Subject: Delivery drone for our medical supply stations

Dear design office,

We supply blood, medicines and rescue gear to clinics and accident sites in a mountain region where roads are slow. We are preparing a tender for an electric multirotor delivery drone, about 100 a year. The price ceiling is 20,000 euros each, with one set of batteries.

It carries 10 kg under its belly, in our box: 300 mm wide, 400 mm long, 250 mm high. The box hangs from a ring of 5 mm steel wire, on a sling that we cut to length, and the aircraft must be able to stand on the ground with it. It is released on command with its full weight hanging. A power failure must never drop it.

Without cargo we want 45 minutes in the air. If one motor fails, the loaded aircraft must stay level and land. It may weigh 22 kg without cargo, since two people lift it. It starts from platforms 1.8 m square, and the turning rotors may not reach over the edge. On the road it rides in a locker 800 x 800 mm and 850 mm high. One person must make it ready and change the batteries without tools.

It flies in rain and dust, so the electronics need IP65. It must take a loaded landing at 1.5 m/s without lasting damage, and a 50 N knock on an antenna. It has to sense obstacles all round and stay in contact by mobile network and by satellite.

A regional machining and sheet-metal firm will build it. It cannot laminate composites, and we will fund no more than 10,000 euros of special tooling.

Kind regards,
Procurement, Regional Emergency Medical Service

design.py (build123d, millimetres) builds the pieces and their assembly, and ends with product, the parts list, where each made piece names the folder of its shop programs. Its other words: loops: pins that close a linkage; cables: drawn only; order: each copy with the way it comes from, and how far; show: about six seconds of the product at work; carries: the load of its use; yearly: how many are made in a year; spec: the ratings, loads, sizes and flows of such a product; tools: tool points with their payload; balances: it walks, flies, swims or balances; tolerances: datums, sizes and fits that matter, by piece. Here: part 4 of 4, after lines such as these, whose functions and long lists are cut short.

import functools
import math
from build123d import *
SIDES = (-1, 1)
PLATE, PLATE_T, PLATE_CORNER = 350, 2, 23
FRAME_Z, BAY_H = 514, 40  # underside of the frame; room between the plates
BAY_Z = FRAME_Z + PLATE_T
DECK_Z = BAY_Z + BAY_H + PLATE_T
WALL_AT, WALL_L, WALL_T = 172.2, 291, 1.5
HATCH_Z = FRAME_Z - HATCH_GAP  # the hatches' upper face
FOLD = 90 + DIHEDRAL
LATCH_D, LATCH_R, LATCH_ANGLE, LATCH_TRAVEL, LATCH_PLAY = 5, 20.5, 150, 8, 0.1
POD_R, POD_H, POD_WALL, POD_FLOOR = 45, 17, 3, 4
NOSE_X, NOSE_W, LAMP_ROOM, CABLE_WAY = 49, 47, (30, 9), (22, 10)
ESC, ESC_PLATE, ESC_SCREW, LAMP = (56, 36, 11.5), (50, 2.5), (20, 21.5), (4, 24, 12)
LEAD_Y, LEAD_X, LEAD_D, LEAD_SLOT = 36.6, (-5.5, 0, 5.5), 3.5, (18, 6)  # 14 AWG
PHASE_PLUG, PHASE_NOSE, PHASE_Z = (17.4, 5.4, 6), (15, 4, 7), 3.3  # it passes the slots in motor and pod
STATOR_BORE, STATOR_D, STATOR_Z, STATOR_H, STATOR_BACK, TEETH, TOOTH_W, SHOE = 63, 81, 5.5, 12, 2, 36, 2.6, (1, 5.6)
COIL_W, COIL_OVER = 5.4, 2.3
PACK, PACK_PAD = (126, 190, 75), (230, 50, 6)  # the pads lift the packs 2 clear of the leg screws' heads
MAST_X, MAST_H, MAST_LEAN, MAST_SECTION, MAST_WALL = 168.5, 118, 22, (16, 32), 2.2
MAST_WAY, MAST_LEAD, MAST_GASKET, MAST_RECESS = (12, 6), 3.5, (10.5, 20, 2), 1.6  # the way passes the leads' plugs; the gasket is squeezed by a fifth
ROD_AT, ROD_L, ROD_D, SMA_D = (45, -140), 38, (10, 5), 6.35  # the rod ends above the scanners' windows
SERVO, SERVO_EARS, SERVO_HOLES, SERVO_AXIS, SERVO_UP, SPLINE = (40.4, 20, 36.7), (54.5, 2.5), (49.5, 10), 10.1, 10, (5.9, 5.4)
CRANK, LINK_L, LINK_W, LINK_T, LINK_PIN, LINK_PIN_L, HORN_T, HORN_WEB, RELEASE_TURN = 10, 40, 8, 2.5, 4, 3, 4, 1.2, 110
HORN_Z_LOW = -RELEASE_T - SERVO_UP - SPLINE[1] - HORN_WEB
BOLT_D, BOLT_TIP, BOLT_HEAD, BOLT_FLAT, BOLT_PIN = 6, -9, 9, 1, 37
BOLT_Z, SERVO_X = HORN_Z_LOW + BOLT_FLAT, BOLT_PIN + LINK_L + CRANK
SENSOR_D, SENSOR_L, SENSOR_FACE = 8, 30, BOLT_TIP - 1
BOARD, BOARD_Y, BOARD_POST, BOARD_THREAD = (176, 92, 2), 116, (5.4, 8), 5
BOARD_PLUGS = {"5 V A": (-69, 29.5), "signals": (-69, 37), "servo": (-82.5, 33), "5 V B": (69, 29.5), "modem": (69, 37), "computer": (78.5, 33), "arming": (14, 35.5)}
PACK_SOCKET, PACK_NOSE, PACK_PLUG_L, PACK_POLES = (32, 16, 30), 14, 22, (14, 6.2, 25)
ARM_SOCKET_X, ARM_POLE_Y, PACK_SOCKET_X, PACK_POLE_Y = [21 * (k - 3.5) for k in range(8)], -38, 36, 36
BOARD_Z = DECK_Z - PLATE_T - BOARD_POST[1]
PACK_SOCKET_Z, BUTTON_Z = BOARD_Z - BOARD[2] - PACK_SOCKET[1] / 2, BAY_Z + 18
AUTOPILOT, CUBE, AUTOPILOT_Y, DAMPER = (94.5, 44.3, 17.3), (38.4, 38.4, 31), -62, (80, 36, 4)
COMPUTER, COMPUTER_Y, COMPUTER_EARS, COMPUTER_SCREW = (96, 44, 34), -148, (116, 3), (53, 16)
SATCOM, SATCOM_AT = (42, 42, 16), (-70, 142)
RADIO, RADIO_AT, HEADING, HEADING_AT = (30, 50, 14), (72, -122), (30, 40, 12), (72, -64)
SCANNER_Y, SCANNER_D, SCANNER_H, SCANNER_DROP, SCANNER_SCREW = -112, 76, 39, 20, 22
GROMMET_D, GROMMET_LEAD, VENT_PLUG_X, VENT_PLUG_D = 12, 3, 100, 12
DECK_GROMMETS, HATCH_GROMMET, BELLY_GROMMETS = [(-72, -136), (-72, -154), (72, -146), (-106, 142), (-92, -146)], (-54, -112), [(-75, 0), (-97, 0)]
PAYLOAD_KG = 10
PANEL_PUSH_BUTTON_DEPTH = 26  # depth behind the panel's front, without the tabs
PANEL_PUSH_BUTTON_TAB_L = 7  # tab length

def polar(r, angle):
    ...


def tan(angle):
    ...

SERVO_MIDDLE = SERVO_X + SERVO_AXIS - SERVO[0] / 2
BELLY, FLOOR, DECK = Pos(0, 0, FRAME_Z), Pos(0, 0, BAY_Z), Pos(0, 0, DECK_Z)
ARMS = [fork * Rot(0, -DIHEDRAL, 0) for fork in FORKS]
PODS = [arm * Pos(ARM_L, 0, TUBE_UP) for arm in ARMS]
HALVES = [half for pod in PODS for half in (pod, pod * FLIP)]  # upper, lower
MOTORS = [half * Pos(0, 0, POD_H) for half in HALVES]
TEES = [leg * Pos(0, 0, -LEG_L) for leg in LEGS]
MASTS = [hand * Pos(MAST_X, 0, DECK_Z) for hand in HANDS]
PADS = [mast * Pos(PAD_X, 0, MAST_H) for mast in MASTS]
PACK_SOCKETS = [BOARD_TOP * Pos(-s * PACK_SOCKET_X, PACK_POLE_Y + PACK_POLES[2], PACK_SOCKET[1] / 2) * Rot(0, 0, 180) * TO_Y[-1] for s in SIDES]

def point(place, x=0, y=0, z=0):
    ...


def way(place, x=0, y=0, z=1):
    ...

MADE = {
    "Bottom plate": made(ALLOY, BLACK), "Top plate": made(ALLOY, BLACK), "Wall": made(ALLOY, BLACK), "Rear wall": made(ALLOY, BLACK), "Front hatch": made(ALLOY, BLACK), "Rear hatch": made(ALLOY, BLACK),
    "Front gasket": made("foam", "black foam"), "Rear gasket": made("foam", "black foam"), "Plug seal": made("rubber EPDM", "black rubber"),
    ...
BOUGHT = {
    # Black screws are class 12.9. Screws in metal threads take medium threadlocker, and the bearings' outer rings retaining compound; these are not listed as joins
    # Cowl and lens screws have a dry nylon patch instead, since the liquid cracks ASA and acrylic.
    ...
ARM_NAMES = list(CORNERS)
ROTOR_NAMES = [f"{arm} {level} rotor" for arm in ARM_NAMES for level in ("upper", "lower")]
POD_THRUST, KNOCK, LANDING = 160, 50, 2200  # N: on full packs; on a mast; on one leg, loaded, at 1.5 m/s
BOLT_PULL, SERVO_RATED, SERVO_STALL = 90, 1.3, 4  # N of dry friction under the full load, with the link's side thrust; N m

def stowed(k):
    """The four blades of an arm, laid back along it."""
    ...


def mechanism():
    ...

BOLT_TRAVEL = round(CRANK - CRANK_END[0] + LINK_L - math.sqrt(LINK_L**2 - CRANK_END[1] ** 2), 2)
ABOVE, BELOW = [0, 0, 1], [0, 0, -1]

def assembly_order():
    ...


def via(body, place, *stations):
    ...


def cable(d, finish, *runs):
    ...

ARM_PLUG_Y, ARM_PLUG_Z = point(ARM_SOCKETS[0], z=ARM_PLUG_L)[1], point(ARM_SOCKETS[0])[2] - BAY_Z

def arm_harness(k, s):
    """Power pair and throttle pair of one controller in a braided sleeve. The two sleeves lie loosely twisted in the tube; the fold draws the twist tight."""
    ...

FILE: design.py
def wiring():
    east, west, north, south, up, down = (1, 0, 0), (-1, 0, 0), (0, 1, 0), (0, -1, 0), (0, 0, 1), (0, 0, -1)
    cables = [arm_harness(k, s) for k in range(len(ARMS)) for s in SIDES]
    for m, half in enumerate(HALVES):
        arm, level = f"{ARM_NAMES[m // 2]} arm", POD_H - POD_FLOOR - ESC[2] + PHASE_Z
        for x, colour in zip(LEAD_X, ("red", "yellow", "blue")):
            stations = ((x, ESC[1] / 2 + PHASE_PLUG[2], level), north), ((x, LEAD_Y, POD_H - POD_FLOOR + 1), up), ((x, LEAD_Y, POD_H + STATOR_Z - COIL_OVER), up)
            cables.append(cable(LEAD_D, f"{colour} rubber", via(arm, half, *stations)))
        if m % 2 == 0:
            cables.append(cable(2, "black rubber", via(arm, half, ((ESC[0] / 2, 0, 4.5), east), ((NOSE_X - LAMP[0], 0, 4.5), east))))
    for socket in PACK_SOCKETS:
        for s, colour in zip(SIDES, ("red", "black")):
            x, y, z = point(socket, s * PACK_POLES[0] / 2, 0, PACK_PLUG_L)
            cables.append(cable(6.3, f"{colour} rubber", via("frame", DECK, ((x, PACK[1] / 2, 50), north), ((x, y, 40), north), ((x, y + 30, 10), down), ((x, y, z - DECK_Z), south))))
    plugs = {name: (-x, BOARD_Y + y, BOARD_Z - BAY_Z - BOARD[2] - 4) for name, (x, y) in BOARD_PLUGS.items()}
    pilot, left, right, lean = AUTOPILOT_Y + AUTOPILOT[1] / 2, -AUTOPILOT[0] / 2, AUTOPILOT[0] / 2, polar(1, MAST_LEAN)
    runs = [(1.6, [((x, ARM_PLUG_Y - 4, ARM_PLUG_Z - 2), (0, -1, -1)), ((x / 4, 8, 16), south), ((x / 4, pilot, 16), south)]) for x in ARM_SOCKET_X]  # throttle pairs
    runs += [(3, [(plugs[name], down), ((plugs[name][0], 120, z), south), ((x, 20, 11), south), ((x, pilot, 14), south)]) for name, x, z in (("5 V A", 37, 11), ("signals", 41, 5), ("5 V B", -37, 11))]
    (cx, cy), (ex, ey), (dx, dy), (sx, sy), (rx, ry) = DECK_GROMMETS
    (lx, ly), ((bx, by), (ux, uy)), hatch = HATCH_GROMMET, BELLY_GROMMETS, HATCH_Z - BAY_Z
    over, deck, servo = BAY_H + PLATE_T + 18, BAY_H - 2, SERVO_MIDDLE - SERVO[0] / 2
    runs += [(GROMMET_LEAD, stations) for stations in (
        [(plugs["computer"], down), ((-82, 120, 10), south), ((-90, -20, 14), south), ((cx, cy + 22, 18), south), ((cx, cy, deck), up), ((cx, cy, deck + 6), up), ((-COMPUTER[0] / 2, cy, over), east)],  # computer's supply
        [((-31, ly, hatch - PLATE_T - SCANNER_DROP - 4), west), ((lx, ly, hatch - PLATE_T - 3), up), ((lx, ly, hatch + 2), up), ((-62, -134, 15), (-0.45, -1, 0.15)), ((ex, ey, deck), up), ((ex, ey, deck + 6), up), ((-COMPUTER[0] / 2, ey, over), east)],  # front scanner
        [((-31, -SCANNER_Y, hatch - PLATE_T - SCANNER_DROP - 4), west), ((-82, 50, -16), south), ((ux, uy, -PLATE_T - 3), up), ((ux, uy, 2), up), ((ux, -25, 19), south), ((ux, -115, 19), south),
         ((rx, ry, deck), up), ((rx, ry, deck + 6), up), ((-COMPUTER[0] / 2, ry, over), east)],  # rear scanner
        [((34, AUTOPILOT_Y - AUTOPILOT[1] / 2, 16), south), ((54, -120, 21), (0.5, -1, 0)), ((dx, dy, deck), up), ((dx, dy, deck + 6), up), ((COMPUTER[0] / 2, dy, over), west)],  # autopilot to computer
        [(plugs["modem"], down), ((-88, 150, 7), (-1, -0.3, 0)), ((sx, sy, 25), up), ((sx, sy, deck + 6), up), ((SATCOM_AT[0] - SATCOM[0] / 2, sy, BAY_H + PLATE_T + 13), east)],  # satellite modem
        [((SENSOR_FACE - SENSOR_L, 0, BOLT_Z - PLATE_T), west), ((bx, by, -PLATE_T - 3), up), ((bx, by, 2), up), ((-72, -26, 13), south), ((left, AUTOPILOT_Y + 12, 12), east)])]  # bolt sensor
    runs += [
        (2, [((servo, 0, 14), west), ((46, -14, 13), south), ((44, pilot, 12), south)]),  # servo's signal
        (3, [(plugs["servo"], down), ((82, 120, 10), south), ((SERVO_MIDDLE, SERVO[1] / 2, 10), south)]),  # servo's supply
        (2, [((*ROD_AT, hatch + 7), up), ((ROD_AT[0], ROD_AT[1] + 9, 13), north), ((RADIO_AT[0] - RADIO[0] / 2, -118, 6), east)]),  # rod antenna
        (2.5, [((RADIO_AT[0] - RADIO[0] / 2, -104, 5), west), ((40, AUTOPILOT_Y - AUTOPILOT[1] / 2, 7), north)]),  # radio
        (2.5, [((HEADING_AT[0] - HEADING[0] / 2, HEADING_AT[1], 5), west), ((right, HEADING_AT[1], 5), west)]),  # heading receiver
        (2.5, [((-4, WALL_AT + WALL_T / 2 - PANEL_PUSH_BUTTON_DEPTH - PANEL_PUSH_BUTTON_TAB_L, BUTTON_Z - BAY_Z - 2.5), south), ((-10, 131, 11), (-1, 0, -0.5)), ((-14, 142, 11), north), (plugs["arming"], up)]),  # arming switch
    ]
    cables += [cable(d, "black rubber", via("frame", FLOOR, *stations)) for d, stations in runs]
    ends = ([((-100, -25, 11), (0.6, -1, 0)), ((left, AUTOPILOT_Y - 10, 10), east)], [((108, -18, 11), (-0.5, -1, 0)), ((HEADING_AT[0] + 8, HEADING_AT[1] + HEADING[1] / 2, 5), south)])
    for mast, end in zip(MASTS, ends):
        slope = (-lean[1], 0, -lean[0])
        cables.append(cable(MAST_LEAD, "black rubber", via("frame", mast, ((MAST_H * tan(MAST_LEAN), 0, MAST_H), slope), ((-6 * tan(MAST_LEAN), 0, -6), slope), ((-42, 0, -32), west)), via("frame", FLOOR, *end)))
    return cables


def spun(turns):
    return {name: 360 * turns for name in ROTOR_NAMES}


product = {
    "name": "Coaxial X8 delivery drone",
    "yearly": 100,
    "pieces": {name: {"folder": name.lower().replace(" ", "_"), **piece} for name, piece in MADE.items()} | BOUGHT,
    **mechanism(),
    "loops": [{"between": ["link", "bolt"], "at": point(BELLY, BOLT_PIN, 0, HORN_Z_LOW - 1), "axis": [0, 0, 1]}],
    "tools": [{"on": "Release bolt-1", "at": point(BELLY, 0, 0, BOLT_Z), "payload_kg": PAYLOAD_KG}],
    "carries": [{"on": ["Release bolt-1"], "newtons": 10 * PAYLOAD_KG}],
    "balances": True,
    "tolerances": {"together": [["Bottom plate", "Fork"], ["Top plate", "Fork"]]},
    # 44.4 V: two 12S 20 Ah packs in parallel, each with its own fuse, 8 AWG leads and a 150 A plug in the rear wall, which a hand pulls from outside; 97 A in a loaded hover, 256 A for seconds, where the flight controller caps it.
    #   Each 60 A controller has its own 40 A fuse, XT60 plug and braided harness (14 AWG pair and throttle pair; 12 A in a hover, 38 A peak); three 14 AWG leads and a plug reach its stator.
    #   There is no bus: each throttle pair runs from an output of the flight controller to one controller's optocoupler, so a chafed harness costs one motor of the eight.
    #   The controllers find the rotor's angle from the windings and brake electrically. The upper one feeds the pod's lamp with 5 V.
    # 5 V A and 5 V B, 2 A each, from two fused converters on the board: flight controller, and through it both receivers, radio and bolt sensor. Either feeds the current sensor.
    #   B also feeds the satellite modem, whose four-core lead carries its serial pair over the board to the flight controller.
    # 12 V, 3.5 A, from a third converter and a 10 A plug: release servo. 12 V, 1.5 A, from a fourth: mission computer, with the modem's two antennas on it, which feeds both laser scanners with 5 V.
    # Stop: two banks of MOSFETs side by side switch the motors' return, after a precharge. With the arming button out, each of its contacts earths one bank's gates and the motors have no supply,
    #   whatever the software does. One bank alone carries a flight, so no single broken or pinched lead, contact or 5 V rail stops it. The flight controller reads the state, and obeys the radio's kill command.
    #   A resistor across each contact, at the button, tells the board a broken lead from a pressed button. After a break it cuts both banks once the motors have drawn under 1 A in all for 5 s.
    # The small leads end in latching plugs, and those to the hatches have a hand's length of slack; neither is drawn
    "cables": wiring(),
    "order": assembly_order(),
    "show": [{"move": spun(3), "seconds": 1.5, "steady": True}, {"move": spun(6) | {"release": RELEASE_TURN}, "seconds": 1.2, "steady": True},
             {"move": spun(8) | {"release": 0}, "seconds": 1},
             {"move": {name: value for k, arm in enumerate(ARM_NAMES) for name, value in (stowed(k) | {f"{arm} latch": LATCH_TRAVEL}).items()}, "seconds": 1},
             {"move": {f"{arm} fold": FOLD for arm in ARM_NAMES}, "seconds": 1.5}],
    # IP65 holds for the bay between the plates and for each cased or potted unit outside it; canopy and pods only shed rain.
    # The sealant that closes the bay's seams and dowel holes, and the board's conformal coat, are not drawn
    "spec": {"grams": 21000, "volts": 44.4, "ip": 65, "run_hours": 0.75,
             "loads": [{"on": "Upper pod-1", "newtons": POD_THRUST, "way": way(PODS[0]), "at": point(MOTORS[0])},
                       {"on": "Mast-2", "newtons": KNOCK, "way": [-1, 0, 0], "at": point(PADS[1])}, {"on": "Tee-2", "newtons": LANDING, "way": ABOVE, "at": point(TEES[1])}],
             "work": [{"drive": "release", "by": "motor", "out": "release bolt", "travel": BOLT_TRAVEL, "newtons": BOLT_PULL, "rated": 1000 * SERVO_RATED}]},
}
